**Competition robot for balls, discs and a climb**

**Who it is for**
- A school robotics team that plays a season of short indoor matches on carpet.
- It needs two robots a year: one to compete, one to practise.

**What it must do**
- Drive at 3 m/s or more, and turn on the spot.
- Pick a ball (330 mm across, 0.45 kg) off the floor ahead of the bumper and raise its centre to 2.3 m. Rate the ball gripper for 1 kg.
- Take a disc by its central hole and place it flat over a 400 mm opening in a wall, centred 483 mm above the floor. The disc is 483 mm across and 4.8 mm thick; the hole is 152 mm. Rate this tool for 1.1 kg and let it survive driving into the wall.
- Climb forwards onto a platform 152 mm high.

**Limits**
- Frame perimeter, without bumpers: 3,048 mm at most (rule).
- Mass without battery and bumpers: 56.7 kg at most (rule).
- Padded bumper all round, 127 mm high (rule).
- Width over bumpers: under 800 mm, for the workshop door.
- Parked height: under 1.55 m, for the van.
- The disc tool tucks inside the frame outline for the start and stays there until released.

**Power and safety**
- One 12 V, 18 Ah lead battery, 181 x 167 x 77 mm, 5.7 kg, changed between matches without unbolting anything.
- One main switch cuts all power. The arm must not fall then, and a raised robot must stay up.

**Building and cost**
- Students build and mend it with a saw, drill press, small mill and lathe. Outside work is possible in small orders.
- Bought parts, material and outside work: under $5,000 a robot.

**Design reasoning**

## What the rules leave to work with

1. **Frame and weight.** The frame is 870 mm long and 597 mm wide, a perimeter of 2,933 mm. Bumpers bring the width to 718 mm. I budget 54 kg ready to play, so the load cases start from 54 x 9.81 = 530 N.

2. **Flat plates and bar.** At two robots a year no tooling pays. A welded frame needs fixtures and is hard to mend between matches. I bolt laser-cut 6061 plates to sawn tube and tapped 12.7 mm hexagon rods. The cost aim decides this: one cutting order, then saw, drill and lathe.

## Turning without stalling

3. **Six wheels, the middle pair low.** The wheels are 203 mm, with axles 304.8 mm apart and the middle one 3.2 mm lower. The robot then stands on two neighbouring axles. At a side friction of 0.7, a turn takes 0.7 x 530 x 0.152 = 56 N m. Four wheels on the full 610 mm base would take 113 N m. Each side gives 17 N m rated, so the pair turns the robot with 2 x 17 / 0.1016 x 0.264 = 88 N m.

4. **Gearing.** Two brushed motors a side drive through 62/12 x 50/20 = 12.9:1, and chains join the axles. Free speed is 4.4 m/s. The two second-stage gears are case-hardened steel; the large first-stage gear is 7075.

## Up a 152 mm step

5. **Not with bigger wheels.** A wheel rolls up only a step lower than its radius. That means over 304 mm across, and three in line need 912 mm of an 870 mm frame. Four separate lifting posts would work, but need four guides and drives. I use one front jack and a pair of swinging rear legs.

6. **Front jack.** A 25.4 x 44.45 mm tube with a roller slides 210 mm in printed nylon guides, driven by rack and worm gearmotor. It tilts the robot 15.5°, which lifts the front tyres 610 x sin 15.5° = 163 mm. I allow 400 N on the roller; the drive gives 600 N and the worm locks.

7. **Rear legs.** They swing 54° and lift the rear 160 mm. A lift of 154 mm would clear the middle wheels by only 0.5 mm, and they need 1.4. A front tyre at 1 bar, the least I allow, carries 133 N on some 30 x 44 mm and squashes 44² / (8 x 102) = 2.4 mm, which costs them 0.7 mm; 1 mm of bending and play in the legs costs as much. At 160 mm they clear by 4.7 mm. The rollers stow 27 mm above the floor, and still clear it by 7 mm, less the rear tyres' squash, while the jack tilts the robot. At the start, with the front wheels already on the step, the rollers carry about half the weight at a 255 mm lever: 265 x 0.255 = 68 N m, against 140 N m rated. Two motors turn a 16 x 4 mm trapezoidal screw, which locks itself while its friction stays above 4 / (π x 14) = 0.09. Grease may bring it close to that, so the 10:1 gearbox has a spring-applied brake like the pitch's. The legs put 68 / 0.074 = 919 N on the nut; with no friction at all, that asks 919 x 0.004 / (2π x 10) = 0.06 N m of the brake, which holds 0.32. The deck and a rail keep the links' side load off the screw.

## One ball, floor to 2.3 m

8. **A sliding boom.** To reach the floor ball, the wrist must stand about 1.14 m from the pivot. A fixed boom that long, parked sloping 25° down, would hold its wrist about 300 mm ahead of the bumper. A two-stage lift folds smaller, but needs long rails, carriages and still an arm for the floor. A 25.4 mm square boom slides 592 mm through a head at 1,088 mm. Upright, it puts the ball's centre at 1,088 + 1,142 + 381 = 2,611 mm.

9. **Boom section.** I estimate 49 N m at the pivot with the arm level and fully out, to be tested. Even if all of it bent the tube, with its 3 mm wall, stress is 49,000 / 1,800 = 27 MPa, and about three times that, some 80 MPa, at the edge of a screw hole; 6061-T6 yields at about 240 MPa.

10. **Pitch.** Two motors, a 100:1 gearbox and a 4:1 chain give 66 N m rated. The 0.32 N m brake holds 0.32 x 400 = 128 N m with the power off. That twists the 12.7 mm hexagon pivot shaft to 128,000 / (0.188 x 12.7³) = 332 MPa, so the shaft is 42CrMo4; plain C45 would yield. It must be ordered quenched and tempered, to yield in shear at about 0.58 x 900 = 520 MPa.

11. **Reach.** Boom, claw and ball weigh under 65 N when upright. The rack drive gives 360 N, and its brake holds 0.15 x 36 / 0.012 = 450 N.

12. **Wrist and claw.** A 1 kg ball load 388 mm from the wrist asks 3.8 N m. The worm gearmotor gives 12 N m, which leaves 8 for the claw itself. Four fingers open to 378 mm. One screw moves all four through a spider and links. At 140 N it gives each fingertip about 28 N on average, before friction; friction of 0.5 on four pads needs 5 N.

## A disc against a wall

13. **Hooks that spread.** Two hooks enter the 152 mm hole with their tips 70 mm from centre. A crank of 16 mm radius can move each out 30.5 mm; it meets the rim after about 27 mm. The servo's 1.6 N m gives 1.6 / (2 x 0.016) = 50 N a jaw.

14. **A tool that gives way.** A rigid holder would take the whole impact. Four 215 mm links form a sprung parallelogram, so the disc moves back flat. It gives 13.5 mm, then the bumper meets the wall. Folded 33°, the hooks go from 552 to 431 mm ahead of centre, inside the frame's 435. A catch on the jack holds them there.

## Power that lets go safely

15. **Supply.** The battery lies strapped in a tray on the belly pan. Current runs through a two-pole plug and a 120 A breaker at the rear to twelve motor controllers. The battery's own leads lie above the other cables, so it lifts straight out.

16. **Moving cables.** Arm cables climb the tower's front edges and hang in a loop at the pivot. Two coiled cords on rods take up the boom's stroke.

## Making

- **Plates, links, fingers:** laser-cut 6061, drilled in jigs; bearing seats finished after cutting. The head's plates and hubs and the large sprocket are 7075.
- **Tubes, blocks, rods:** sawn 6061 in stock sections, drilled; rods faced and tapped; palm and tail block milled.
- **Shafts, sleeves, pins:** turned. Steel where they rub on metal or carry torque, stainless for the claw's pins.
- **Gears and racks:** turned or sawn blanks, teeth cut outside.
- **Rollers and sliding shoes:** acetal, turned or milled.
- **Jaws, hooks, jack guides, cord guides:** PA12 powder printing, which needs no tool for their pockets.
- **Guards and screw cap:** PETG, filament-printed.
- **Controller cover, rubber pads:** sawn polycarbonate and knife-cut CR rubber; a laser chars the first and drives hydrogen chloride out of the second. Encoder boards and the holder's spring are ordered to drawing.
- **Battery tray:** laser-cut 5052, bent.
- **Bumpers:** plywood, foam and stretched cloth.
- **Bought:** motors, gearboxes, brakes, wheels, chains, lead screws, bearings, electrics, fasteners.

## Assembly and service

1. Join tubes and belly pan; mount the electrics while it is open.
2. Fit the climbing screw and legs, then deck and tower.
3. Fit the jack and the disc holder's links.
4. Close the sides; fit axles, chains, wheels and outer rails.
5. Fit disc holder, head with boom, pitch chain and claw.
6. Tie the cables, strap in the battery, bolt on the bumpers.

For service, the bumpers unbolt and the controller's cover has four thumb screws.

## Check against the brief

- **Speed 3 m/s:** met; this is 68% of free speed, with about a third of stall torque left.
- **Turning on the spot:** met by calculation; carpet friction to be tested.
- **Floor ball:** met, centre 377 mm ahead of the bumper.
- **Ball at 2.3 m:** met, 2.61 m.
- **Gripper 1 kg, disc tool 1.1 kg:** to be tested; by calculation the wrist and claw drives stay within their ratings.
- **Disc height 483 mm:** met, 484 mm.
- **Wall impact:** to be tested.
- **152 mm step:** to be tested. By calculation the front clears by 11 mm and the middle wheels by 4.7 mm, or 3.3 mm with squashed tyres and bent legs. Stowing the legs also relies on the arm's weight being forward. The centre of mass in that pose must be worked out before release: it has to lie ahead of the middle axle.
- **Perimeter:** met, 2,933 mm.
- **Mass:** met on the budget; 54 kg less the 5.7 kg battery is 48.3 kg before the bumpers come off. To be weighed.
- **Bumper 127 mm:** met, 2 x (63 + 0.5) = 127 mm of foam and cloth on all four sides.
- **Width:** met, 718 mm.
- **Parked height:** met, 1,391 mm on the brake and 1,479 mm on the padded rest, with the boom 100 mm out from its inner stop; 1,536 mm on the rest at that stop.
- **Disc tool tucked in:** met, by 4 mm at the end of its fold and about 2 mm once the spring has taken up the play in the catch and the jack's guides.
- **Battery change:** met; one strap and one plug.
- **Power cut:** met for the one switch, as the whole supply runs through the rear breaker; met for the arm, by its brakes and worm, and by calculation for a raised robot: the jack's worm locks, and the legs' brake needs 0.06 of its 0.32 N m. Keeping hold of the ball is missed: the claw grips on a holding current, so it may drop its ball. Before release it must get a spring that keeps it shut on the ball, which the model doesn't have yet. Its force has to be worked out, at least 140 x 5 / 28 = 25 N at the spider, and so has its place: shut, the spider stands 6 mm under the palm, and open it meets the neck's foot.
- **Students' workshop:** met by the list under Making; laser cutting, bending, gear teeth, hexagon and D-shaped bores, hardening, printing, finishes, encoder boards and the holder's spring go out in small orders, and saw, drill press, mill and lathe do the rest of the metalwork.
- **Cost:** not costed. Flat plates, stock bar and bought gearmotors serve it. Bought parts, material and outside work must still be priced and added up against the $5,000.

The boom is the main compromise. It is 1,237 mm long and its tail stands about 290 mm behind the rear bumper. Level, it outgrows the frame; upright, the robot is over 1.6 m high. An event that limits the whole robot's starting outline and height would refuse it. This stays open: the team must say whether its events set such a limit, and hasn't yet; if they do, the boom must fold or shorten. The boom must also slope no more than 25° down while a disc is held.

design.py (build123d, millimetres) builds the pieces and their assembly, and ends with product, the parts list, where each made piece names the folder of its shop programs. Its other words: bodies: what moves as one, the first standing still; joins: how the copies of a body hold; joints: a tree, each at 0 in the pose drawn; stops: copies that meet at the end of a range; loops: pins that close a linkage; couples: gears, screws, belts and cables; rolls: how it runs on the floor; springs: their two ends; cables: drawn only; order: each copy with the way it comes from, and how far; show: about six seconds of the product at work; along: threaded on before the wire is fixed; yearly: how many are made in a year; spec: the ratings, loads, sizes and flows of such a product; drives: what moves each axis; tools: tool points with their payload. Part 1 of 6:

FILE: design.py
"""Competition robot: six-wheel skid drive, climbing legs, disc holder, and a four-finger ball claw on a telescoping boom."""
from contextlib import contextmanager
from math import acos, asin, atan2, cos, degrees, hypot, pi, radians, sin, sqrt, tan

from build123d import *

# x is to the right, y forward


def polar(radius, angle, centre=(0, 0)):
    return (centre[0] + radius * cos(radians(angle)), centre[1] + radius * sin(radians(angle)))


def swung(spot, angle, centre=(0, 0)):
    """A spot that has turned anticlockwise about a centre."""
    a, b, turn = spot[0] - centre[0], spot[1] - centre[1], radians(angle)
    return (centre[0] + a * cos(turn) - b * sin(turn), centre[1] + a * sin(turn) + b * cos(turn))


# ---------------------------------------------------------------- stock and standards
THICK, PLATE, MID, THIN, SKIN = 12.7, 6.35, 4.76, 3.04, 2.28
HEX, SMALL_HEX, CRANK_HEX, HEX_PLAY = 12.7, 9.525, 6.35, 0.05
LEAD_IN, PRESS, PINION_PRESS, BEARING_PRESS = 0.4, 0.03, 0.02, 0.01  # bearings' outer rings also get retaining compound
PITCH = {3: 0.5, 4: 0.7, 5: 0.8, 6: 1.0, 8: 1.25, 10: 1.5}
TAP_DRILL = {3: 2.5, 4: 3.3, 5: 4.2, 6: 5.0, 8: 6.8}  # machine screws without a lock nut get thread locker
PILOT = {2.9: 2.3, 4.8: 4.1}  # for tapping screws
CLEAR = {3: 3.4, 4: 4.5, 5: 5.5, 6: 6.6, 8: 9.0}
SUNK_HEAD = 2.24  # ISO 10642 head, in thread diameters
ROD_THREAD = 16
# Flanged ball bearings: bore, inner ring, outside, width under the flange, flange, its thickness
FR8 = (HEX, 20, 28.575, 6.35, 31.1, 1.59)
F6900 = (10, 15, 22, 4.5, 25, 1.5)
F688 = (8, 11.2, 16, 3.9, 18, 1.1)
MAGNET, MAGNET_SEAT, SHAFT_POCKET = (6, 3), 6.1, 1  # a shaft's magnet stands proud of the steel
CHAIN_PITCH, ROLLER_D, ROLLER_SEAT = 9.525, 5.08, 2.65  # ANSI 35 chain, ISO 606 06C
PRESSURE_ANGLE, BACKLASH = 20, 0.1
HUB_CIRCLE = 47.6  # six-hole hub of wheels and sprockets
PLANETARY_SIDE, PLANETARY_CIRCLE, PLANETARY_PILOT = 44.5, 50.8, 19

# ---------------------------------------------------------------- chassis
HALF_LENGTH, SIDE_X, RAIL_X, FLOOR_Z = 435, 198.5, 292, 68
SIDE_OUT, RAIL_OUT = SIDE_X + PLATE, RAIL_X + PLATE
TUBE_W, TUBE_H, TUBE_WALL, TUBE_CORNER = 25.4, 50.8, 3, 0.4
TUBE_Z = FLOOR_Z + TUBE_H / 2
MOTOR_PLATE_Y = -45  # front face of the climber's motor plate, against the middle tube
TUBE_YS = (TUBE_W / 2 - HALF_LENGTH, MOTOR_PLATE_Y + TUBE_W / 2, HALF_LENGTH - TUBE_W / 2)
TUBE_FACES = (1, 1, -1)  # the wall of each tube that its plugs are screwed to
PLUG_W, PLUG_H, PLUG_L, PLUG_HOLES, PLUG_SCREW = 19.05, 44.45, 32, 12, 22
PLUG_YS = [y + face * (TUBE_W - 2 * TUBE_WALL - PLUG_W) / 2 for y, face in zip(TUBE_YS, TUBE_FACES)]
NUT_BAR_L, NUT_BAR_H, NUT_BAR_X = 100, 31.75, 40  # inside the middle and front tubes
PAN_SCREW_X, PAN_TAIL_X, PAN_REAR_X, PAN_FRONT_X = 122, 142, 160, 195
WHEEL_D, WHEEL_W, RIM_D, TRACK = 203.2, 52, 104, 528
AXLE_Z, AXLE_YS = WHEEL_D / 2, [32 * CHAIN_PITCH * k for k in (-1, 0, 1)]
CENTRE_DROP = 3.2  # the middle axle lies lower than the others, so a turn scrubs over half the wheelbase
AXLES = [(y, AXLE_Z + CENTRE_DROP * (y != 0)) for y in AXLE_YS]
CHAIN_TILT = degrees(atan2(CENTRE_DROP, AXLE_YS[2]))
AXLE_TEETH, AXLE_TURN, LANE, LANE_X = 18, 10, 14, 206.5  # two chain lanes outside each side plate
COLLAR_D, COLLAR_L = 28, 9
RAIL_RODS = [(-424, 127), (AXLE_YS[0] / 2, AXLE_Z), (AXLE_YS[2] / 2, AXLE_Z), (424, 127)]
SKID_Z, HORN_R = 23, 20
SIDE_WINDOWS = [
    [(-383, 96), (-350, 96), (-350, 120), (-380, 120)], [(-262, 95), (-185, 92), (-185, 120), (-262, 120)], [(-120, 92), (-66, 95), (-66, 120), (-120, 120)],
    [(42, 95), (120, 92), (120, 118), (42, 118)], [(185, 92), (232, 95), (232, 118), (185, 118)], [(-370, 158), (-275, 158), (-355, 228)],
    [(-232, 158), (-178, 228), (-312, 228)], [(-186, 158), (-92, 158), (-134, 226)], [(-330, 287), (-150, 287), (-150, 308), (-325, 338)]]

# ---------------------------------------------------------------- drive gearbox, 62/12 x 50/20
DRIVE_MODULE, MOTOR_TEETH, LAY_TEETH, LAY_PINION_TEETH, AXLE_GEAR_TEETH, MOTOR_SHIFT = 1.25, 12, 62, 20, 50, 0.3
GEARBOX_X, GEAR_FACE, LAY_ANGLE = 168, 10, 55
FIRST_CENTRES = DRIVE_MODULE * (MOTOR_TEETH + LAY_TEETH) / 2
SECOND_CENTRES = DRIVE_MODULE * (LAY_PINION_TEETH + AXLE_GEAR_TEETH) / 2
LAY = (AXLES[2][0] + SECOND_CENTRES * cos(radians(LAY_ANGLE)), AXLES[2][1] + SECOND_CENTRES * sin(radians(LAY_ANGLE)))
DRIVE_MOTORS = [(LAY[0] - FIRST_CENTRES, LAY[1]), (LAY[0] + FIRST_CENTRES, LAY[1])]
GEARBOX_POSTS = [(AXLES[2][0] + dy, AXLES[2][1] + dz) for dy, dz in ((-45, -12), (70, -12), (70, 75), (-20, 75))]
CIM_D, CIM_L, CIM_PILOT, CIM_SCREWS = 63.5, 110, 19, 50.8  # CIM motor face
AXLE_GEAR_X, SHROUD_T, HARD_PLAY, HEX_RELIEF = 187, 2, 0.1, 0.6
ENCODER_SIZE, ENCODER_CORNER, ENCODER_HOLES, ENCODER_GAP, BOARD_T, BOARD_HOLE = (24, 44), 2, 17, 10, 1.6, 3.2

# ---------------------------------------------------------------- bumpers
BUMPER_Z, BUMPER_X, NOODLE_D, NOODLE_BORE, BOARD, CLOTH, WRAP = 65, 359, 63, 16, 18, 0.5, 15
BUMPER_H = 2 * (NOODLE_D + CLOTH)
BUMPER_MID = BUMPER_Z + BUMPER_H / 2
END_DEPTH, SIDE_DEPTH = BOARD + NOODLE_D + 2 * CLOTH, BUMPER_X - RAIL_OUT
CORNER_X = BUMPER_X - CLOTH - NOODLE_D / 2
END_BOLT_X, END_BOLT_ACCESS, SIDE_BOLT, T_NUT_D = 152, 11.5, (418, 152), 7.5

# ---------------------------------------------------------------- climber
# It climbs the 152 mm step forwards. The front jack lifts the front tyres 163 mm, and they roll on until their axle is 29 mm past the edge. The jack rises, the legs lift the rear level,
# and the front wheels draw the middle ones on. With the arm's weight forward, the legs stow rearwards, away from the step.
LEG_PIVOT, FLOOR_SHAFT = (-65, 200), (-376, 43)
LEG_R, TOE_R, TAIL_R, TAIL_TOP, TAIL_ANGLE = 26, 15, 12, 377, 50
LEG_SWING = 54  # lifts 160 mm, with the rollers still 121 mm behind the middle axle
LEG_X = 163  # inner doubler, inner plate, outer doubler and outer plate follow outward
LEG_INNER_X, LEG_OUTER_X = LEG_X + PLATE, 192.2
LEG_GAP = LEG_OUTER_X - LEG_INNER_X - THIN
TOE = (FLOOR_SHAFT[0] - LEG_PIVOT[0], FLOOR_SHAFT[1] - LEG_PIVOT[1])
TAIL_L = (TAIL_TOP - TAIL_R - LEG_PIVOT[1]) / sin(radians(TAIL_ANGLE))
TAIL_TIP = (TAIL_L * cos(radians(TAIL_ANGLE)), TAIL_L * sin(radians(TAIL_ANGLE)))
TAIL_SPACER = (44 / tan(radians(TAIL_ANGLE)), 44)
LEG_BACK = degrees(atan2(TOE[1], TOE[0]) - acos((LEG_R - TOE_R) / hypot(*TOE)))  # the way that a stowed leg's upper edge faces
LEG_STOP = polar(283, LEG_BACK + 90, polar(LEG_R + HEX / 2 + 0.1, LEG_BACK, LEG_PIVOT))  # the legs stow against a post on each side plate
LEG_BOLTS = [(TOE[0] * part, TOE[1] * part) for part in (0.15, 0.85)]
BAR_R, BAR_ANGLE, BAR_D, BAR_BORE, BAR_SPIGOT = 95, 25, 19.05, 19.2, 12.6  # cross bar
BAR = (-BAR_R * cos(radians(BAR_ANGLE)), -BAR_R * sin(radians(BAR_ANGLE)))
LEG_PIN_D, BUSH_D, BUSH_FLANGE = 16, 20, 3
FLOOR_SHAFT_D, FLOOR_ROLLER_D, FLOOR_ROLLER_W = 12.7, 32, 16
LEGS_DOWN = round(degrees(asin((LEG_PIVOT[1] - FLOOR_ROLLER_D / 2 - 0.3) / hypot(*TOE)) - atan2(-TOE[1], -TOE[0])), 1)  # the rollers meet the floor
SCREW_Z, SCREW_D, SCREW_LEAD, CLIMB_GEARBOX_Z = 226, 16, 4, 343.5  # Tr16x4
PUSH_L, PUSH_X, TRUNNION_D, TRUNNION_L = 180, 20.9, 12, 13.2
NUT_W, NUT_H, NUT_L, NUT_BORE, NUT_CIRCLE, NUT_TRUNNION, NUT_MAGNET = 41.275, 44.45, 45, 22, 31, 32, (17, 10)
SHOE_T, SHOE_PLAY, SHOE_SINK, SHOE_SCREWS = 5.8, 0.4, 0.6, (18, 38)
NUT_RAIL_W, NUT_RAIL_H, NUT_RAIL_SCREW_X = 31.75, 19.05, 8  # with the deck it keeps the links' side load off the screw
NUT_RAIL_Z = SCREW_Z - NUT_H / 2 - SHOE_T - SHOE_PLAY - NUT_RAIL_H / 2
NUT_RAIL_HOLE = 6.6  # wide for its M5 screws: the rail is set to the shoe with a feeler gauge
NUT_RAIL_SCREWS = [(side * NUT_RAIL_SCREW_X, NUT_RAIL_Z) for side in (-1, 1)]
DECK_Z, DECK_TAB_X, DECK_REAR, DECK_SIDE = 254.4, 216, -425, (-386, -112)
DECK_TOP = DECK_Z + PLATE
DECK_TABS, TAB_L, DECK_SCREW_YS, DECK_SCREW_X = (-335, -150), 40, (-374, -243), 40
HANGER_Y, HANGER_BLOCK, HANGER_BLOCK_H, HANGER_SCREW = -402, 15.875, 25.4, (29.5, 238)
HANGER_BLOCK_Y = HANGER_Y - PLATE - HANGER_BLOCK / 2
CAP_D, CAP_T, CAP_CIRCLE, HOUSING_D, HOUSING_L, HOUSING_CIRCLE = 42, 7, 48, 50, 13, 41
MOTOR_PLATE_W, MOTOR_PLATE_TOP = 100, 385
LEAD_X, LEAD_Z, LEAD_HOLE = 38, 272, 11  # where the climb motors' leads pass the motor plate
GUARD_SCREWS = [(side * x, 313) for side in (-1, 1) for x in (29, 39)]
PULLEY_D, PULLEY_TEETH, PULLEY_L, PULLEY_Y = 37, 24, 28, MOTOR_PLATE_Y + 10  # HTD 5M
HALL_HOLES, HALL_X = 10, 28
HALL_OFFSET = 7.5  # a switch trips 9.5 mm from its magnet, so each stands this far beyond its end of the stroke and trips 2 mm before the stop


def trunnion_y(swing):
    """Where the climber's nut stands when the legs have swung so many degrees."""
    turn = radians(BAR_ANGLE + swing)
    return LEG_PIVOT[0] - BAR_R * cos(turn) - sqrt(PUSH_L**2 - (SCREW_Z - LEG_PIVOT[1] + BAR_R * sin(turn)) ** 2)


NUT_Y, NUT_STROKE = trunnion_y(0), trunnion_y(LEG_SWING) - trunnion_y(0)
HALL_YS = [NUT_Y - NUT_TRUNNION + NUT_MAGNET[1] + travel for travel in (-HALL_OFFSET, NUT_STROKE + HALL_OFFSET)]

# ---------------------------------------------------------------- front jack: (f, s) is ahead of its strut and up along it, from the roller
JACK_FOOT, JACK_LEAN, JACK_STROKE, STRUT_ENDS = (243, 82), 15, 210, (-8, 306)  # it stands upright, behind the front axle, when the nose is at the step's height
JACK_X, STRUT_D, JACK_WINDOW, JACK_WINDOW_Y = 19.05, 44.45, (42, 62), 236
JACK_OUT = JACK_X + MID
JACK_GUIDES, JACK_GUIDE_H, JACK_GUIDE_BOLTS, JACK_GUIDE_WALL, JACK_PLAY = (5.05, 67), 16, (-35.5, 29), 6.5, 0.25
JACK_TEETH, JACK_PINION_S, JACK_RACK_FOOT, JACK_RACK_L, JACK_MOTOR_CIRCLE = 40, 44.5, 10, 280, 34  # the rack lies on the strut's rear face, away from the step
CATCH_FOOT, CATCH_H, CATCH_REAR, CATCH_SCREWS = JACK_GUIDES[1] + JACK_GUIDE_H + JACK_STROKE, 13, -11, (-4, 14)
HEEL_H, HEEL_BOLT_X, HEEL_SCREWS = 44.45, 10, 13  # a block behind the front tube; with the foot on top of it, it takes the jack's moment
JACK_DOWN = round((JACK_FOOT[1] - FLOOR_ROLLER_D / 2 - 0.3) / cos(radians(JACK_LEAN)), 1)  # its roller meets the floor


def on_jack(f, s):
    return swung((JACK_FOOT[0] + f, JACK_FOOT[1] + s), -JACK_LEAN, JACK_FOOT)


# ---------------------------------------------------------------- low frame and tower
STOP_ROD_Z = 313  # the legs' tails land flat on this rod at the end of their swing
STOP_FACE = TAIL_ANGLE + LEG_SWING + 90 - degrees(asin((LEG_R - TAIL_R) / TAIL_L))
STOP_ROD_Y = LEG_PIVOT[0] + (LEG_R + HEX / 2 + 0.1 - (STOP_ROD_Z - LEG_PIVOT[1]) * sin(radians(STOP_FACE))) / cos(radians(STOP_FACE))
LOW_RODS = [(-365, 272), (STOP_ROD_Y, STOP_ROD_Z), (-350, 352)]
TOWER_SCREW_YS = (-345, -320, -140, -115)  # up through the deck into each tower plate
TOWER_X, TOWER_REAR, TOWER_FRONT, TOWER_TOP_R = 76.2, -205, -98, 22
TOWER_OUT = TOWER_X + PLATE
TOWER_RODS = [(-290, 272), (-188, 460), (-122, 564), (-188, 663), (-188, 764), (-122, 863), (-188, 915)]
WINDOW_D, WINDOW_Y, TIE_ZS = 50, -150, (410, 615, 822)
TOWER_WINDOWS = [(340, 545), (585, 692), (780, 848)]
PIVOT = (-250, 1088)
BIG_TEETH, SMALL_TEETH, BIG_SPROCKET_T, PITCH_CHAIN_X = 60, 15, 4.3, -93.1
PITCH_GEARBOX_Z, PITCH_CENTRES, PITCH_SHAFT_X = 736, 367.5, -123  # centres for 116 links
PITCH_GEARBOX = (PIVOT[0] + sqrt(PITCH_CENTRES**2 - (PIVOT[1] - PITCH_GEARBOX_Z) ** 2), PITCH_GEARBOX_Z)
CHAIN_ANGLE = degrees(atan2(PITCH_GEARBOX[1] - PIVOT[1], PITCH_GEARBOX[0] - PIVOT[0]))
TENSIONER_D, TENSIONER_L, TENSIONER_SLOT, TENSIONER_RUN = 22, 17, 44, 205  # a roller on the chain's slack run; its slot takes up 11 mm
HOME_R, HOME_ANGLE = 55, -60
HOME = (PIVOT[0] + HOME_R * cos(radians(HOME_ANGLE)), PIVOT[1] + HOME_R * sin(radians(HOME_ANGLE)))
HOME_SLOT = (81, 18, 6)  # the home switch's lead passes to the plate's inner side here, out of the chain's reach
NECK_TIE_R, NECK_BUNDLE = 117, 17  # the cables' last tie on each plate, before their loop at the pivot
NECK_TIE = polar(NECK_BUNDLE / 2 - 1, HOME_ANGLE + 90, polar(NECK_TIE_R, HOME_ANGLE, PIVOT))
PIVOT_SHAFT_X = -101

# ---------------------------------------------------------------- head and boom: (u, w) is along the boom and above it, from the pivot
BOOM_SLOPE, BOOM, BOOM_WALL, BOOM_CORNER, BOOM_W, BOOM_REAR, BOOM_FRONT = 25, 25.4, 3, 0.4, 36, -607, 630
BOOM_TOP = BOOM_W + BOOM / 2
PITCH_RANGE, REST_PAD, REST_Z = (-10, 115), (19, BOOM), TOWER_RODS[-1][1]  # the boom's lowest pitch is on a padded rod
REST_SLOPE = radians(BOOM_SLOPE - PITCH_RANGE[0])
REST = (PIVOT[0] + ((PIVOT[1] - REST_Z) * cos(REST_SLOPE) + BOOM_W - (BOOM + REST_PAD[0]) / 2 - 0.02) / sin(REST_SLOPE), REST_Z)
HEAD_X, HEAD_PIN_D, HEAD_SPIGOT, GUIDE_D, GUIDE_FLANGE_D, GUIDE_PLAY = 15.5, 9.525, 6, 28, 37, 0.25
HEAD_OUT = HEAD_X + PLATE
GUIDES = [(u, BOOM_W + way * (BOOM + GUIDE_D + GUIDE_PLAY) / 2) for u, way in ((-32, -1), (125, -1), (-32, 1), (145, 1))]
HUB_US, HUB_WS, HUB_SLIT, HUB_PINCH = (-12, 51.5), (-21, 10.75), 1.5, (8, -14.5)  # a split hub grips the pivot shaft over the head's whole width
HUB_DOWELS, HUB_BOLTS, DOWEL, SHAFT_WAY = [(15, 3), (45, 3)], [(25, -3), (36, -3)], (6, 40), 15.2  # two dowels and four screws take its torque into the plates
NOSE_U, NOSE_L, NOSE_WS = 177, 20, (55.5, 156)  # the block that stops the boom and guides the cords' rods
NOSE_BOLTS, HEAD_PINS = [(NOSE_U, 62), (NOSE_U, 80)], [*GUIDES, (-58, 13)]
REACH_MODULE, RACK_TEETH, REACH_TEETH, REACH_PINION_TEETH, REACH_FACE, REACH_GEAR_X = 1, 24, 72, 18, 5, -37.5
RACK_W, RACK_H, RACK_REAR, RACK_L, RACK_PLAIN, RACK_SCREWS = 9.525, 6.35, -420, 672, 26, (7, 18)
RACK_PINION = (113, BOOM_TOP + RACK_H - REACH_MODULE + REACH_MODULE * RACK_TEETH / 2)
JACK_PINION = (REACH_MODULE - STRUT_D / 2 - RACK_H - REACH_MODULE * JACK_TEETH / 2, JACK_PINION_S)
REACH_CENTRES, REACH_ANGLE = REACH_MODULE * (REACH_TEETH + REACH_PINION_TEETH) / 2, 154
REACH_GEARBOX = (RACK_PINION[0] + REACH_CENTRES * cos(radians(REACH_ANGLE)), RACK_PINION[1] + REACH_CENTRES * sin(radians(REACH_ANGLE)))
TAIL_BLOCK_W, TAIL_BLOCK_TOP, TAIL_BLOCK_BOTTOM, POST_X, POST_W, BUFFER_T = 100, 51.7, -17, 43, -4, 8
POST_L, TAIL_SOCKET = RAIL_X - SIDE_OUT, BOOM + 0.3
REACH_IN, REACH_OUT = -100, -HEX / sqrt(3) - 0.1 - (BOOM_REAR + THICK + POST_L + BUFFER_T)
BOOM_STOP, BOOM_STOP_SCREWS, BOOM_BUFFER = (19.05, 41.275, 25.4), (2, 14), 15
BOOM_STOP_U = NOSE_U + NOSE_L / 2 + 0.1 - REACH_IN + BUFFER_T + BOOM_STOP[1] / 2
REACH_SWITCH, SWITCH_LEAD = (0, 40), 15  # a magnet in the boom's wall trips the switch this far before each stop
REACH_MAGNETS = [REACH_SWITCH[0] - reach for reach in (REACH_IN + SWITCH_LEAD, REACH_OUT - SWITCH_LEAD)]
COIL_WS, COIL_R, COIL_TURNS, COIL_ROD_D = (100, 134), 12.25, 24.5, 6.35  # the wrist's and the claw's coiled cord, each on its own rod; solid at 180 mm, and 203 at the inner stop
CORD_POST_U, CORD_POST, CORD_POST_SCREWS = 490, (22, 10, 6), (-26, -10)
COIL_L = CORD_POST_U - NOSE_U - NOSE_L / 2
COIL_ROD_L = round(COIL_L + REACH_OUT + NOSE_L + 15)
WRIST, WRIST_BOLTS, BOOM_PLUG, BOOM_PLUG_L = (650, BOOM_TOP + 20), (592, 613), 19.05, 50
WRIST_SWITCH, WRIST_FLAG = (594, BOOM_W), (594, 50.5)  # the wrist is at home when a magnet in the neck plate stands over this switch

# ---------------------------------------------------------------- claw: (r, a) is out from its axis and along it, from the spider
CLAW_LEAN, CLAW_AHEAD, CLAW_ABOVE, CLAW_STROKE = 13, 75, 178, 115
NECK_X, NECK_W, NECK_HEEL_R = 13, 14, 32
FOOT_TOP, FOOT_SCREWS, CLAW_MOTOR_HOLES = -128, (-17, 15), [(x, b) for x in (-9, 9) for b in (-9, 24)]
PALM_BOTTOM, PALM_H, PALM_LUG, PALM_BORE, PALM_SCREWS = 12.6, 25.4, 6, 8.1, (19, 31)
KNUCKLE, HUB_PIN, OUTER_PIN, PIN_D, PIN_HOLE = (55, 19), (46, 0), (190, 31), 5, 5.1
LINK_L, LINK_W = hypot(OUTER_PIN[0] - HUB_PIN[0], OUTER_PIN[1] - HUB_PIN[1]), 12.7
ROOT_OUT = PLATE / 2 + SKIN
LINK_IN = ROOT_OUT + 0.3
SPIDER_LUG, CLAW_NUT_CIRCLE = 2 * ROOT_OUT, 16
FINGER_CENTRE, FINGER_R, FINGER_W, FINGER_ARC, PAD_T, PAD_W = (0, 150), 141, 15, 66, 3, 6
FINGER_BOLTS = [(FINGER_R, 95), (FINGER_R, 124)]
FINGER_ANGLES = [45 + 90 * k for k in range(4)]
NECK_MAGNET = swung((WRIST_FLAG[0] - WRIST[0] - CLAW_AHEAD, WRIST_FLAG[1] - WRIST[1] - CLAW_ABOVE), CLAW_LEAN - BOOM_SLOPE, (-CLAW_AHEAD, -CLAW_ABOVE))

# ---------------------------------------------------------------- disc holder: built with z toward the rear, from its tube's front face
HOLDER_Y, HOLDER_Z, HOLDER_X, HOLDER_WALL = 517.4, 484.4, 106, 1.6
WINDOW_H, SLOT_L, SLOT_H, JAW_PIN_X, JAW_STOP_X, JAW_X = 41, 24, 13, 57, 99, 143
CRANK_D, CRANK_R, CRANK_ANGLE, CRANK_SWING, CRANK_FACE, CRANK_T, CRANK_HUB = 44, 16, 152, 150, 16.2, 5, 6.8
CRANK_PIN = (CRANK_R * cos(radians(CRANK_ANGLE)), CRANK_R * sin(radians(CRANK_ANGLE)))
JAW_LINK_L, JAW_LINK_BOW, SHOULDER_L = hypot(JAW_PIN_X - CRANK_PIN[0], CRANK_PIN[1]), 8.6, 3.6
JAW_STROKE = CRANK_R + JAW_LINK_L - JAW_PIN_X
JAW_WEB, JAW_PLAY, HOOK_T, HOOK_SCREWS, JAW_CAP_SCREWS = 12.5, 0.3, 8, {4: (127, 0), 3: (130, 15)}, [(113, 19), (137, 19)]
HOOK_POST, HOOK_TIP, HOOK_THROAT, HOOK_MOUTH, HOOK_L = 48, 70, 5.3, 15.5, 26  # for a disc 4.76 thick
HUB_BOSS, HUB_SCREWS, HUB_FLOOR = 8, 12, 0.5
SERVO, SERVO_AXIS, SERVO_HOLES = (25, 45, 32), 10, [(x, y) for x in (-8.5, 8.5) for y in (-15, 6.5)]
UPRIGHT_X, RUNG_D, RUNGS, CAMERA = 25.4, 6.35, [(505, 438.5), (484, 431.5), (506, 389)], (406, 207)
FOOT_BLOCK_H, FOOT_BLOCK_SCREWS, FOOT_BLOCK_HINGE = 63.5, (14, 54), 34
# The uprights stand on a parallelogram of four links, sprung forward. A wall pushes the disc straight back, flat on it, until the bumper meets the wall 13.5 mm later.
# For the start the holder is pushed inside the frame, and the jack, 13 mm down, holds the catch rung
FOLD_PLAY = 0.6  # at each face of a link, on all its pivots: room for the plates' thickness as rolled
FOLD_L, FOLD_W, FOLD_X, FOLD_LEAN, FOLD_SWING, FOLD_BASE, FOLD_HOLES = 215, 22, UPRIGHT_X + MID + FOLD_PLAY, 8, 33, 75, (70, 180)
FOLD_SLEEVE_D, FOLD_BUFFER_D, FOLD_BUFFER_L, FOLD_OUT, CATCH_RUNG = 10, 20, 12, FOLD_X + MID, (480, 355)
FOLD_PIVOTS = [(417 - behind, FLOOR_Z + TUBE_H + FOOT_BLOCK_HINGE) for behind in (0, FOLD_BASE)]  # of the front and the rear links
FOLD_SPRING_X, SPRING_POST_D = 43.5, 12


def on_link(k, height, swing=0):
    return polar(height, 90 - FOLD_LEAN + swing, FOLD_PIVOTS[k])


FOLD_TOPS, FOLD_TRAVEL = [on_link(k, FOLD_L) for k in range(2)], [a - b for a, b in zip(on_link(0, FOLD_L, FOLD_SWING), on_link(0, FOLD_L))]
FOLD_GAP = (FOLD_W + FOLD_BUFFER_D) / 2 + 0.1  # one pair of buffers stops the rear links when the holder is out, and the front links when it is in
FOLD_STOP = polar((FOLD_BASE * cos(radians(FOLD_SWING - FOLD_LEAN)) - FOLD_GAP * (1 + cos(radians(FOLD_SWING)))) / sin(radians(FOLD_SWING)), 90 - FOLD_LEAN,
                  polar(FOLD_GAP, -FOLD_LEAN, FOLD_PIVOTS[1]))
SPRING_POSTS = [on_link(k, height) for k, height in enumerate(FOLD_HOLES)]
SPRING_SPAN = [b - a for a, b in zip(*SPRING_POSTS)]
FOLD_SPRING = {"wire": 2.2, "outer": 15, "active_coils": 29, "free_length": 87, "fitted_length": round(hypot(*SPRING_SPAN) - SPRING_POST_D, 1), "ends": "hooks"}  # 99 N, 31 at the disc; 228 N folded

# ---------------------------------------------------------------- electrics on the belly pan
BATTERY, BATTERY_Y, TRAY_T, TRAY_H, TRAY_PLAY, MAT_T, STRAP_W = (181, 167, 77), 98, 1.52, 35, 1.5, 3, 25
TRAY_SCREWS = [(x, y) for x in (-66, -22, 22, 66) for y in (-60, 60)]
EAR, CONNECTOR, CONNECTOR_AT, CONNECTOR_LAP = 5, (35, 48, 16), (82, 174), 15  # SB50, on the left side plate: beside the battery and above every loom
RISER, RISER_AT, RISER_SCREWS = (76, TUBE_H, 38.1), (-117, TUBE_H / 2 - HALF_LENGTH), (-14, 14)  # lifts the main breaker to the bumper's top, in the open rear corner
LAMP_RISER, LAMP, LAMP_SCREWS = (63.5, 38.1, TUBE_W), (136, 38.1 / 2 - HALF_LENGTH), (-23, 23)
# Each unit: its size, its mounting holes, and where each copy stands. Their own holes, for #4 to #10 screws, are all drawn for M3
UNITS = {
    "Power panel": ((120, 193, 33), [(x, y) for x in (-52, 52) for y in (-88, 88)], [(-80, -303)]),
    "Controller": ((143, 146, 35), [(x, y) for x in (-64, 64) for y in (-66, 66)], [(68, -327)]),
    "Regulator": ((56, 52, 18), [(-22, 0), (22, 0)], [(19, -218)]),
    "Radio": ((95, 70, 25), [(-41, 0), (41, 0)], [(98, -213)]),
    "Main breaker": ((74, 48, 24), [(-30, -17), (30, 17)], [RISER_AT]),
    "Brake module": ((72, 53, 19), [(-30, 0), (30, 0)], [(132, 14)]),
    "Battery socket": (CONNECTOR, [(-9.5, -4), (9.5, -4)], []),
    "Speed controller": ((63.5, 29.5, 19.6), [(-25.4, 0), (25.4, 0)], [(side * 128, 62 + 33 * k) for side in (-1, 1) for k in range(6)]),
}
PAN_WINDOWS = [(-108, 328, 135, 130), (108, 328, 135, 130), (-27, -98, 36, 70), (27, -98, 36, 70), (-80, -303, 84, 150), (68, -327, 104, 108),
               *[(x, BATTERY_Y, 52, 90) for x in (-66, 0, 66)], (128, -110, 40, 90)]
PAN_UNITS = [name for name in UNITS if name not in ("Main breaker", "Battery socket")]
SOCKET_SCREWS = [(CONNECTOR_AT[0] + along, CONNECTOR_AT[1] + across) for across, along in UNITS["Battery socket"][1]]
# The cover lies over the controller only, 55 mm above its case: room for the plugs and their leads' bends. It carries nothing, and comes off with four thumb screws
TUBE_TOP, COVER_H, COVER_T, COVER_POSTS = FLOOR_Z + TUBE_H, 90, 2, [(30, -405), (75, -405), (45, -249), (146, -262)]
COVER_Z = FLOOR_Z + COVER_H
# Each plug: its nose, which is sunk in the socket, and its body
PLUGS = {"USB plug": ((12, 4.5, 9), (16, 8, 30)), "Network plug": ((11.7, 8, 12), (14, 11, 25)), "Signal plug": ((7.6, 2.5, 4), (8, 3, 14))}  # USB-A, RJ45, three pins at 2.54
PLUG_GRIP = 0.04
# Each socket of a unit: its plug, and its mouth from the unit's middle
SOCKETS = {"Controller": [("USB plug", (25, -55, 43)), ("Network plug", (2, 62, 35)), ("Signal plug", (-58, 32, 39)), ("Signal plug", (-58, 26, 39))], "Radio": [("Network plug", (-28, -22, 25))]}
MAIN_D, POWER_D, CORD_D, MOTOR_CORD_D, SIGNAL_D, THIN_D = 8, 3.5, 5, 7, 3, 2
LANES = {-1: (1.3, 6.2, 13.4, 18.7), 1: (4, 10.5, 17, 23.5, 30, 36.5)}  # how far ahead of a tower plate's edge each of its cables lies
TIE_W, TIE_T, TIE_HOLE, PIVOT_TIE_X, PIVOT_CORDS, CLAW_CORD = 3.6, 1.1, 5, 53, (11, 18.8), (0, 39)
POLES, PLUS_X, MAIN_Z, BREAKER_OUT = 16, -147, 79, (-126, -350)
MAIN_WAYS = [(PLUS_X + x, MAIN_Z) for x in (0, POLES)]  # the main leads pass the middle tube in grommets
PAN_TIES, PLUS_TIE, UPRIGHT_TIE, LINK_TIES = [(PLUS_X + POLES / 2, y) for y in (-110, -180)], (PLUS_X, -240), (484, 415), (100, 140)
LEAD_ON_PAN, CORD_ON_UPRIGHT, CORD_ON_LINK = FLOOR_Z + MAIN_D / 2 + 0.2, CORD_D / 2 + 0.2 - UPRIGHT_X, -FOLD_OUT - CORD_D / 2 - 0.2
CORD_ON_TOWER = TOWER_X - MOTOR_CORD_D / 2 - 0.2

UP, DOWN, FORE, AFT, RIGHT, LEFT = (0, 0, 1), (0, 0, -1), (0, 1, 0), (0, -1, 0), (1, 0, 0), (-1, 0, 0)
SIDES = {-1: "left", 1: "right"}
LOW = (Align.CENTER, Align.CENTER, Align.MIN)
HIGH = (Align.CENTER, Align.CENTER, Align.MAX)


# ================================================================ shared features
def at(point, axis=UP, across=None):
    return Plane(point, x_dir=across, z_dir=axis).location


def on_x(x, spot=(0, 0), way=1, turn=0):
    """A place at x and spot (y, z), with its z along the x axis and its own x turned up from y."""
    return at((x, *spot), (way, 0, 0), (0, cos(radians(turn)), sin(radians(turn))))


def on_y(y, spot=(0, 0), way=-1):
    return at((spot[0], y, spot[1]), (0, way, 0), RIGHT)


def sheet_x(side, inner, thickness, spot=(0, 0), turn=0):
    """An upright plate whose inner face is at side * inner."""
    return on_x(inner if side > 0 else -inner - thickness, spot, 1, turn)


def circle_of(diameter, count, start=0, centre=(0, 0)):
    return [polar(diameter / 2, start + 360 * k / count, centre) for k in range(count)]


def outline(*circles):
    """A face inside arcs (x, y, r) and their common tangents, anticlockwise; a negative r is a hollow, 0 a corner."""
    pairs = list(zip(circles, circles[1:] + circles[:1]))
    ways = [atan2(b[1] - a[1], b[0] - a[0]) + asin((a[2] - b[2]) / hypot(b[0] - a[0], b[1] - a[1])) for a, b in pairs]
    rim = lambda c, way: (c[0] + c[2] * sin(way), c[1] - c[2] * cos(way), 0)
    edges = []
    for k, (a, b) in enumerate(pairs):
        if a[2]:
            turn = (ways[k] - ways[k - 1]) % (2 * pi) - (2 * pi if a[2] < 0 else 0)
            edges.append(Edge.make_three_point_arc(rim(a, ways[k - 1]), rim(a, ways[k - 1] + turn / 2), rim(a, ways[k])))
        edges.append(Edge.make_line(rim(a, ways[k]), rim(b, ways[k])))
    return Face(Wire(edges))


def window(radius, *spots):
    """Cuts a lightening window whose rounded corners are about these spots, anticlockwise."""
    add(outline(*[(*spot, radius) for spot in spots]), mode=Mode.SUBTRACT)


def tie_holes(spots, span, turn=0):
    """Two holes at each spot, for a cable tie that spans so much."""
    holes(TIE_HOLE, [hole for spot in spots for hole in circle_of(span + TIE_HOLE - 1, 2, turn, spot)])


def hexagon(across_flats, mode=Mode.ADD):
    RegularPolygon(across_flats / 2, 6, major_radius=False, mode=mode)


def hex_bore(across_flats, spot=(0, 0)):
    with BuildSketch() as bore:
        with Locations(spot):
            hexagon(across_flats + HEX_PLAY)
    extrude(bore.sketch, amount=200, both=True, mode=Mode.SUBTRACT)


def hardened_hex():
    """The bore of a gear that is hardened: room for it to move, and no sharp corner."""
    with BuildSketch() as bore:
        hexagon(HEX + HARD_PLAY)
        with Locations(*circle_of((HEX + HARD_PLAY) * 2 / sqrt(3) - HEX_RELIEF, 6)):
            Circle(HEX_RELIEF)
    return bore.sketch


def d_section(diameter, flat):
    with BuildSketch() as section:
        Circle(diameter / 2)
        with Locations((0, flat)):
            Rectangle(diameter, diameter, align=(Align.CENTER, Align.MIN), mode=Mode.SUBTRACT)
    return section.sketch


def holes(diameter, spots):
    with Locations(*spots):
        Hole(diameter / 2)


def cut_round(profile, places):
    """Cuts a hole of the half section [(radius, depth), ...] at each place, whose z points out of the piece."""
    points = [(0, 0, -profile[0][1]), *[(r, 0, -depth) for r, depth in profile]]
    if profile[-1][0]:
        points.append((0, 0, -profile[-1][1]))
    cutter = Solid.revolve(Face(Wire.make_polygon(points)), 360, Axis.Z)
    with Locations(*places):
        add(cutter, mode=Mode.SUBTRACT)


def face_places(spots, thickness, way=1):
    """Places on a plate's top face, or with way -1 on its underside."""
    return [at((*spot, thickness if way > 0 else 0), (0, 0, way)) for spot in spots]


def countersunk(size, places, depth):
    head, shank = SUNK_HEAD * size / 2, CLEAR[size] / 2
    cut_round([(head, 0), (shank, head - shank), (shank, depth)], places)


def drilled(diameter, places, depth):
    cut_round([(diameter / 2, 0), (diameter / 2, depth)], places)


def tapped(size, places, depth):
    """A blind thread; its drill runs three pitches further."""
    core, end = TAP_DRILL[size] / 2, depth + 3 * PITCH[size]
    cut_round([(size / 2, 0), (size / 2, depth), (core, depth), (core, end), (0, end + core * tan(radians(31)))], places)


def seat(diameter, places, depth):
    """A press seat for a ring of that diameter, with its lead-in."""
    radius = (diameter - BEARING_PRESS) / 2
    cut_round([(radius + LEAD_IN, 0), (radius, LEAD_IN), (radius, depth)], places)


def grooves(steps):
    return [k for k in range(1, len(steps) - 1) if steps[k][0] < min(max(steps[:k])[0], max(steps[k + 1 :])[0])]


def step_profile(steps):
    """(radius, z) along steps [(diameter, length), ...]; outer corners are chamfered, but not at a groove."""
    points, z, sunk = [], 0, grooves(steps)
    for k, (diameter, length) in enumerate(steps):
        radius = diameter / 2
        below = radius - (steps[k - 1][0] / 2 if k else 0)
        above = radius - (steps[k + 1][0] / 2 if k + 1 < len(steps) else 0)
        points += [(radius - LEAD_IN, z), (radius, z + LEAD_IN)] if below > 2 * LEAD_IN and k - 1 not in sunk else [(radius, z)]
        z += length
        points += [(radius, z - LEAD_IN), (radius - LEAD_IN, z)] if above > 2 * LEAD_IN and k + 1 not in sunk else [(radius, z)]
    return points


def length_of(steps):
    return sum(length for _, length in steps)


def turned(steps, bore=0, mode=Mode.ADD):
    with BuildSketch(Plane.XZ) as section:
        Polygon((bore / 2, 0), *step_profile(steps), (bore / 2, length_of(steps)), align=None)
    revolve(section.sketch, Axis.Z, mode=mode)


def corners(across_flats):
    """A diameter just over a hexagon's corners."""
    return round(across_flats * 2 / sqrt(3) + 0.1, 1)


def hex_shaft(across_flats, steps):
    with BuildSketch() as bar:
        hexagon(across_flats)
    extrude(bar.sketch, amount=length_of(steps))
    turned(steps, mode=Mode.INTERSECT)


def ends(length):
    return [at((0, 0, length)), at((0, 0, 0), DOWN)]


def gear_tip(module, teeth, shift=0):
    return module * (teeth + 2 + 2 * shift)


def cut_teeth(module, teeth, low, high, shift=0):
    """Cuts involute gaps into a blank between two heights; a tooth lies on x."""
    pitch, angle = module * teeth / 2, radians(PRESSURE_ANGLE)
    base, root, tip = pitch * cos(angle), pitch - module * (1.25 - shift), gear_tip(module, teeth, shift) / 2 + 0.05
    thickness = module * (pi / 2 + 2 * shift * tan(angle)) - BACKLASH
    roll = lambda r: tan(acos(min(base / r, 1))) - acos(min(base / r, 1))
    point = lambda r, way: polar(r, way * (180 / teeth - degrees(thickness / (2 * pitch) + roll(pitch) - roll(r))))
    foot = max(base, root + 0.3 * module)
    floor = lambda way: polar(root, 0.7 * degrees(atan2(*reversed(point(foot, way)))))
    with BuildSketch(Plane.XY.offset(low)) as gap:
        with BuildLine():
            for way in (-1, 1):
                ThreePointArc(point(foot, way), point((foot + tip) / 2, way), point(tip, way))
            Polyline(point(foot, -1), floor(-1), floor(1), point(foot, 1))
            Polyline(point(tip, -1), (tip + module, 0), point(tip, 1))
        make_face()
    cutter = Solid.extrude(gap.sketch.face(), (0, 0, high - low))
    with PolarLocations(0, teeth, start_angle=180 / teeth):
        add(cutter, mode=Mode.SUBTRACT)


def in_mesh(turn, teeth, other_teeth, direction):
    """The turn at which a gear meshes with one that stands at turn, and from which it lies in that direction."""
    return direction + 180 + 180 / other_teeth - (turn - direction) * teeth / other_teeth


def rack_gaps(length):
    return int((length - 2 * RACK_PLAIN) / (pi * REACH_MODULE)) + 1


def rack_holes(length):
    return [*RACK_SCREWS, *(length - u for u in RACK_SCREWS)]


def toothed_rack(length):
    """Along y, teeth up."""
    slope, depth = tan(radians(PRESSURE_ANGLE)), 2.25 * REACH_MODULE
    mouth = (pi * REACH_MODULE / 2 + BACKLASH) / 2 + REACH_MODULE * slope
    gap = [(mouth, 0), (mouth - depth * slope, -depth), (depth * slope - mouth, -depth), (-mouth, 0)]
    teeth = [(RACK_PLAIN + k * pi * REACH_MODULE + u, RACK_H + w) for k in reversed(range(rack_gaps(length))) for u, w in gap]
    with BuildPart() as rack:
        side = Face(Wire.make_polygon([(-RACK_W / 2, u, w) for u, w in [(0, 0), (length, 0), (length, RACK_H), *teeth, (0, RACK_H)]]))
        extrude(side, amount=RACK_W, dir=RIGHT, clean=False)
        countersunk(3, face_places([(0, u) for u in rack_holes(length)], RACK_H), RACK_H)
    return rack.part


def on_rack(gap, teeth):
    """How far a pinion has turned from having a tooth straight in a rack, whose first gap lies that far along from its axis."""
    return degrees((gap % (pi * REACH_MODULE)) / (REACH_MODULE * teeth / 2))


def sprocket_r(teeth):
    return CHAIN_PITCH / 2 / sin(pi / teeth)


def sprocket_face(teeth):
    """A sprocket's outline to ISO 606, with a roller seat on x."""
    pitch, half_seat, flank = sprocket_r(teeth), (135 - 90 / teeth) / 2, 0.14 * ROLLER_D * (teeth + 2)
    tip = pitch + ((1.2 - 1.6 / teeth) * CHAIN_PITCH - ROLLER_D) / 2
    foot, centre = [polar(r, 180 - half_seat, (pitch, 0)) for r in (ROLLER_SEAT, ROLLER_SEAT + flank)]
    reach = hypot(*centre)
    lean = degrees(atan2(centre[1], centre[0]) - acos((reach**2 + tip**2 - flank**2) / (2 * reach * tip)))
    top = polar(tip, lean)
    waist = polar(flank, (degrees(atan2(top[1] - centre[1], top[0] - centre[0])) - half_seat) / 2, centre)
    below = lambda spot: (spot[0], -spot[1])
    arcs = [(below(top), below(waist), below(foot)), (below(foot), (pitch - ROLLER_SEAT, 0), foot), (foot, waist, top), (top, polar(tip, 180 / teeth), polar(tip, 360 / teeth - lean))]
    return Face(Wire([Edge.make_three_point_arc(*[swung(spot, 360 * k / teeth) for spot in arc]) for k in range(teeth) for arc in arcs]))


def chain_pins(teeth, other_teeth, centres, turn):
    """The pins of a chain round a sprocket at the origin, which has a seat at turn, and one at centres along x."""
    big, small = sprocket_r(teeth), sprocket_r(other_teeth)
    leave = degrees(acos((big - small) / centres))
    span = centres * sin(radians(leave))
    wraps = teeth * (180 - leave) / 180, other_teeth * leave / 180
    links = round(sum(wraps) + 2 * span / CHAIN_PITCH)
    run, first, pins = (links - sum(wraps)) / 2, ((turn - leave) * teeth / 360) % 1, []
    for s in [first + k for k in range(links)]:
        if s < wraps[0]:
            pins.append(polar(big, leave + s * 360 / teeth))
        elif (s := s - wraps[0]) < run:
            pins.append(polar(span * s / run, 90 - leave, polar(big, -leave)))
        elif (s := s - run) < wraps[1]:
            pins.append(polar(small, s * 360 / other_teeth - leave, (centres, 0)))
        else:
            pins.append(polar(span * (s - wraps[1]) / run, 90 + leave, polar(small, leave, (centres, 0))))
    return pins


CHAIN_SIDE = 4.1  # half the height of a chain's plates
PITCH_CHAIN_PINS = chain_pins(BIG_TEETH, SMALL_TEETH, PITCH_CENTRES, -BOOM_SLOPE - CHAIN_ANGLE)
SMALL_SEAT = max(PITCH_CHAIN_PINS)
SMALL_TURN = CHAIN_ANGLE + degrees(atan2(SMALL_SEAT[1], SMALL_SEAT[0] - PITCH_CENTRES))
RUN_NORMAL = CHAIN_ANGLE + degrees(acos((sprocket_r(BIG_TEETH) - sprocket_r(SMALL_TEETH)) / PITCH_CENTRES))
TENSIONER = polar(TENSIONER_RUN, RUN_NORMAL - 90, polar(sprocket_r(BIG_TEETH) + CHAIN_SIDE + TENSIONER_D / 2, RUN_NORMAL, PIVOT))


def hex_rod(length):
    """A standoff, tapped M6 at both ends."""
    with BuildPart() as rod:
        with BuildSketch():
            hexagon(HEX)
        extrude(amount=length)
        if length > 3 * ROD_THREAD:
            tapped(6, ends(length), ROD_THREAD)
        else:
            Hole(6 / 2)
    return rod.part


def round_rod(diameter, length, size, depth):
    with BuildPart() as rod:
        turned([(diameter, length)])
        if length > 3 * depth:
            tapped(size, ends(length), depth)
        else:
            Hole(size / 2)
    return rod.part


def sleeve(diameter, bore, length):
    with BuildPart() as tube:
        turned([(diameter, length)], bore)
    return tube.part


def set_screw_hole(size, diameter, z):
    """A thread from a hub's rim to its bore, along y."""
    drilled(size, [at((0, diameter / 2, z), FORE)], diameter / 2)

# ================================================================ chassis
def side_plate(side):
    with BuildPart() as plate:
        with BuildSketch():
            end, skid, hollow = HALF_LENGTH - 8, SKID_Z + 20, FLOOR_Z - 20
            y, z = CONNECTOR_AT
            lug = [(y + 42, z - 9, -20), (y + 12, z + 10, 8), (y - 16, z + 10, 8)] if side < 0 else []  # for the battery's socket
            add(outline(
                (-end, FLOOR_Z + 8, 8), (-215, hollow, -20), (-172, skid, 20), (-133, skid, 20), (-90, hollow, -20),
                (90, hollow, -20), (133, skid, 20), (172, skid, 20), (215, hollow, -20), (end, FLOOR_Z + 8, 8), (end, 132, 8), (405, 152, -12),
                (*GEARBOX_POSTS[2], 11), (*GEARBOX_POSTS[3], 11), (225, 175, -30), *lug, (15, 185, -40), (*LEG_PIVOT, LEG_R),
                (*LOW_RODS[1], HORN_R), (*LOW_RODS[2], HORN_R), (DECK_SCREW_YS[0], DECK_Z, HORN_R), (-412, 156, -16), (-end, 132, 8)))
            for spots in SIDE_WINDOWS:
                window(10, *spots)
            with Locations(*[(y, DECK_Z + PLATE / 2) for y in DECK_TABS]):
                Rectangle(TAB_L + 0.4, PLATE + 0.4, mode=Mode.SUBTRACT)
        extrude(amount=PLATE)
        holes(CLEAR[8], [LEG_PIVOT])
        if lug:
            holes(3, SOCKET_SCREWS)
        seat(FR8[2], face_places(AXLES, PLATE, side), PLATE)
        seat(F6900[2], face_places([LAY], PLATE, -side), PLATE)
        plugs = [(y, TUBE_Z + way * PLUG_HOLES) for y in PLUG_YS for way in (-1, 1)]
        countersunk(6, face_places([*plugs, *LOW_RODS, *GEARBOX_POSTS, LEG_STOP], PLATE, side), PLATE)
        countersunk(6, face_places(RAIL_RODS, PLATE, -side), PLATE)
        countersunk(3, face_places([(y, DECK_Z + PLATE / 2) for y in DECK_SCREW_YS], PLATE, side), PLATE)
    return plate.part


def make_left_side_plate():
    return side_plate(-1)


def make_right_side_plate():
    return side_plate(1)


def make_outer_rail():
    with BuildPart() as rail:
        with BuildSketch():
            end, bottom, top = HALF_LENGTH - 8, AXLE_Z - 22, AXLE_Z + 25
            add(outline((-end, bottom + 8, 8), (end, bottom + 8, 8), (end, SIDE_BOLT[1] + 5, 8), (410, SIDE_BOLT[1] + 5, 8), (370, top + 20, -20),
                        (-370, top + 20, -20), (-410, SIDE_BOLT[1] + 5, 8), (-end, SIDE_BOLT[1] + 5, 8)))
            with Locations(*[(AXLE_YS[2] * part / 4, AXLE_Z) for part in (-3, -1, 1, 3)]):
                SlotOverall(96, 24, mode=Mode.SUBTRACT)
        extrude(amount=PLATE)
        seat(FR8[2], face_places(AXLES, PLATE, -1), PLATE)
        countersunk(6, face_places(RAIL_RODS, PLATE), PLATE)
        holes(CLEAR[6], [(way * SIDE_BOLT[0], SIDE_BOLT[1]) for way in (-1, 1)])
    return rail.part


def cross_tube(face):
    """Along x; the plugs are screwed to the wall on that side."""
    with BuildPart() as tube:
        with BuildSketch(Plane.YZ):
            RectangleRounded(TUBE_W, TUBE_H, TUBE_CORNER)
            Rectangle(TUBE_W - 2 * TUBE_WALL, TUBE_H - 2 * TUBE_WALL, mode=Mode.SUBTRACT)
        extrude(amount=SIDE_X, both=True)
        drilled(CLEAR[6], [on_y(face * TUBE_W / 2, (side * (SIDE_X - PLUG_SCREW), 0), face) for side in SIDES], TUBE_WALL)
        drilled(PILOT[4.8], [at((side * PAN_SCREW_X, 0, -TUBE_H / 2), DOWN) for side in SIDES], TUBE_WALL)
    return tube.part


def bumper_holes(end):
    """The bolts bear on the outer wall; their heads pass the inner one."""
    for diameter, wall in ((CLEAR[6], end), (END_BOLT_ACCESS, -end)):
        drilled(diameter, [on_y(wall * TUBE_W / 2, (side * END_BOLT_X, 0), wall) for side in SIDES], TUBE_WALL)


def nut_bar_holes(x):
    drilled(CLEAR[6], [on_y(-TUBE_W / 2, (side * x, 0)) for side in SIDES], TUBE_WALL)
    drilled(CLEAR[8], [at((0, 0, TUBE_H / 2))], TUBE_WALL)


def make_rear_tube():
    with BuildPart() as tube:
        add(cross_tube(TUBE_FACES[0]))
        bumper_holes(-1)
        for middle, xs in ((RISER_AT[0], RISER_SCREWS), (LAMP[0], LAMP_SCREWS)):
            drilled(PILOT[4.8], [at((middle + x, 0, TUBE_H / 2)) for x in xs], TUBE_WALL)
    return tube.part


def make_middle_tube():
    with BuildPart() as tube:
        add(cross_tube(TUBE_FACES[1]))
        nut_bar_holes(NUT_BAR_X)
        drilled(LEAD_HOLE, [on_y(-TUBE_W / 2, (x, z - TUBE_Z)) for x, z in MAIN_WAYS], TUBE_W)
    return tube.part


def make_front_tube():
    with BuildPart() as tube:
        add(cross_tube(TUBE_FACES[2]))
        bumper_holes(1)
        nut_bar_holes(HEEL_BOLT_X)
    return tube.part


def make_tube_plug():
    with BuildPart() as plug:
        Box(PLUG_W, PLUG_H, PLUG_L, align=HIGH)
        tapped(6, [at((0, way * PLUG_HOLES, 0)) for way in (-1, 1)], ROD_THREAD)
        drilled(6, [at((PLUG_W / 2, 0, -PLUG_SCREW), RIGHT)], PLUG_W)
    return plug.part


def make_nut_bar():
    """About its tube's middle; it lies against the rear and top walls."""
    rear, top = TUBE_WALL - TUBE_W / 2, TUBE_H / 2 - TUBE_WALL
    with BuildPart() as bar:
        with Locations((0, rear, top)):
            Box(NUT_BAR_L, PLUG_W, NUT_BAR_H, align=(Align.CENTER, Align.MIN, Align.MAX))
        drilled(6, [on_y(rear, (side * x, 0)) for side in SIDES for x in (NUT_BAR_X, HEEL_BOLT_X)], PLUG_W)
        tapped(8, [at((0, 0, top))], ROD_THREAD)
    return bar.part


def unit_screws(name):
    _, mounts, stands = UNITS[name]
    return [(x + dx, y + dy) for x, y in stands for dx, dy in mounts]


def make_belly_pan():
    with BuildPart() as pan:
        with BuildSketch():
            half = [(PAN_TAIL_X, -HALF_LENGTH), (PAN_TAIL_X, -300), (PAN_REAR_X, -270), (PAN_REAR_X, MOTOR_PLATE_Y), (PAN_FRONT_X, MOTOR_PLATE_Y), (PAN_FRONT_X, HALF_LENGTH)]
            Polygon(*half, *[(-x, y) for x, y in reversed(half)], align=None)
            fillet(vertices(), 4)
            for *spot, width, length in PAN_WINDOWS:
                with Locations(tuple(spot)):
                    RectangleRounded(width, length, 8, mode=Mode.SUBTRACT)
            with Locations((0, JACK_WINDOW_Y)):
                RectangleRounded(*JACK_WINDOW, 3, mode=Mode.SUBTRACT)
        extrude(amount=THIN)
        holes(CLEAR[5], [(side * PAN_SCREW_X, y) for side in SIDES for y in TUBE_YS])
        holes(3, [*[spot for name in PAN_UNITS for spot in unit_screws(name)], *[(x, BATTERY_Y + y) for x, y in TRAY_SCREWS], *COVER_POSTS])
        tie_holes(PAN_TIES, POLES + MAIN_D)
        tie_holes([PLUS_TIE], MAIN_D)
    return pan.part


def make_rail_rod():
    return hex_rod(POST_L)


def make_low_rod():
    return hex_rod(SIDE_X - TOWER_OUT)


def make_tower_rod():
    return hex_rod(2 * TOWER_X)


def make_gearbox_post():
    return hex_rod(SIDE_X - GEARBOX_X)


# ================================================================ drive
AXLE_STEPS = [(corners(HEX), RAIL_OUT - SIDE_X - 0.35)]
FRONT_AXLE_STEPS = [(corners(HEX), RAIL_OUT - AXLE_GEAR_X - 0.35)]
LAY_SHAFT_STEPS = [(F6900[0], F6900[5] + PLATE + ENCODER_GAP - 5), (corners(HEX), SIDE_X - GEARBOX_X - 2 * F6900[5] - 0.2), (F6900[0], F6900[5] + PLATE - 0.5)]
LAY_GEAR_STEPS = [(19, 1.4), (gear_tip(DRIVE_MODULE, LAY_TEETH, -MOTOR_SHIFT), GEAR_FACE), (19, 5)]
LAY_PINION_STEPS = [(gear_tip(DRIVE_MODULE, LAY_PINION_TEETH), GEAR_FACE), (19, 0.9)]
AXLE_GEAR_STEPS = [(gear_tip(DRIVE_MODULE, AXLE_GEAR_TEETH), GEAR_FACE), (19, SIDE_X - AXLE_GEAR_X - GEAR_FACE - 0.05)]
AXLE_SPACER, SHROUD_W = (19.05, 15, LANE), SIDE_X - GEARBOX_X - 0.2


def magnet_pocket(places, depth=SHAFT_POCKET):
    drilled(MAGNET_SEAT, places, depth)


def make_axle():
    with BuildPart() as axle:
        hex_shaft(HEX, AXLE_STEPS)
    return axle.part


def make_front_axle():
    with BuildPart() as axle:
        hex_shaft(HEX, FRONT_AXLE_STEPS)
        tapped(6, [at((0, 0, 0), DOWN)], 13)
    return axle.part


def make_axle_spacer():
    return sleeve(*AXLE_SPACER)


def make_collar():
    with BuildPart() as collar:
        turned([(COLLAR_D, COLLAR_L)])
        hex_bore(HEX)
        set_screw_hole(4, COLLAR_D, COLLAR_L / 2)
    return collar.part


def make_lay_shaft():
    with BuildPart() as shaft:
        hex_shaft(HEX, LAY_SHAFT_STEPS)
        magnet_pocket([at((0, 0, 0), DOWN)])
    return shaft.part


def spur_gear(steps, module, teeth, shift=0):
    """A turned blank with teeth on its largest step."""
    rim = steps.index(max(steps))
    turned(steps)
    cut_teeth(module, teeth, length_of(steps[:rim]), length_of(steps[: rim + 1]), shift)


def make_lay_gear():
    with BuildPart() as gear:
        spur_gear(LAY_GEAR_STEPS, DRIVE_MODULE, LAY_TEETH, -MOTOR_SHIFT)
        hex_bore(HEX)
    return gear.part


def make_lay_pinion():
    with BuildPart() as gear:
        spur_gear(LAY_PINION_STEPS, DRIVE_MODULE, LAY_PINION_TEETH)
        extrude(hardened_hex(), amount=length_of(LAY_PINION_STEPS), mode=Mode.SUBTRACT)
    return gear.part


def make_axle_gear():
    with BuildPart() as gear:
        spur_gear(AXLE_GEAR_STEPS, DRIVE_MODULE, AXLE_GEAR_TEETH)
        extrude(hardened_hex(), amount=length_of(AXLE_GEAR_STEPS), mode=Mode.SUBTRACT)
    return gear.part


def gearbox_plate(side):
    with BuildPart() as plate:
        with BuildSketch():
            posts = [(*post, 10) for post in GEARBOX_POSTS]
            add(outline(posts[0], posts[1], (*DRIVE_MOTORS[1], CIM_D / 2), posts[2], posts[3], (*DRIVE_MOTORS[0], CIM_D / 2)))
        extrude(amount=PLATE)
        holes(CLEAR[6], GEARBOX_POSTS)
        holes(CIM_PILOT + 0.2, DRIVE_MOTORS)
        holes(CLEAR[5], [spot for motor in DRIVE_MOTORS for spot in circle_of(CIM_SCREWS, 2, 90, motor)])
        holes(3, circle_of(2 * ENCODER_HOLES, 2, 90, LAY))
        seat(F6900[2], face_places([LAY], PLATE, side), PLATE)
    return plate.part


def make_left_gearbox_plate():
    return gearbox_plate(-1)


def make_right_gearbox_plate():
    return gearbox_plate(1)


def make_gear_shroud():
    """Springs over the posts between the plates, and keeps leads and fingers out of the gears; the axle gear dips through its gap."""
    hug = corners(HEX) / 2
    inside = [(*GEARBOX_POSTS[0], hug), (*GEARBOX_POSTS[1], hug), (*DRIVE_MOTORS[1], 12), (*GEARBOX_POSTS[2], hug), (*GEARBOX_POSTS[3], hug)]
    with BuildPart() as shroud:
        with BuildSketch():
            add(outline(*[(y, z, r + SHROUD_T) for y, z, r in inside]))
            add(outline(*inside), mode=Mode.SUBTRACT)
            with Locations((AXLE_YS[2], GEARBOX_POSTS[0][1])):
                Rectangle(62, 30, mode=Mode.SUBTRACT)
        extrude(amount=SHROUD_W)
    return shroud.part
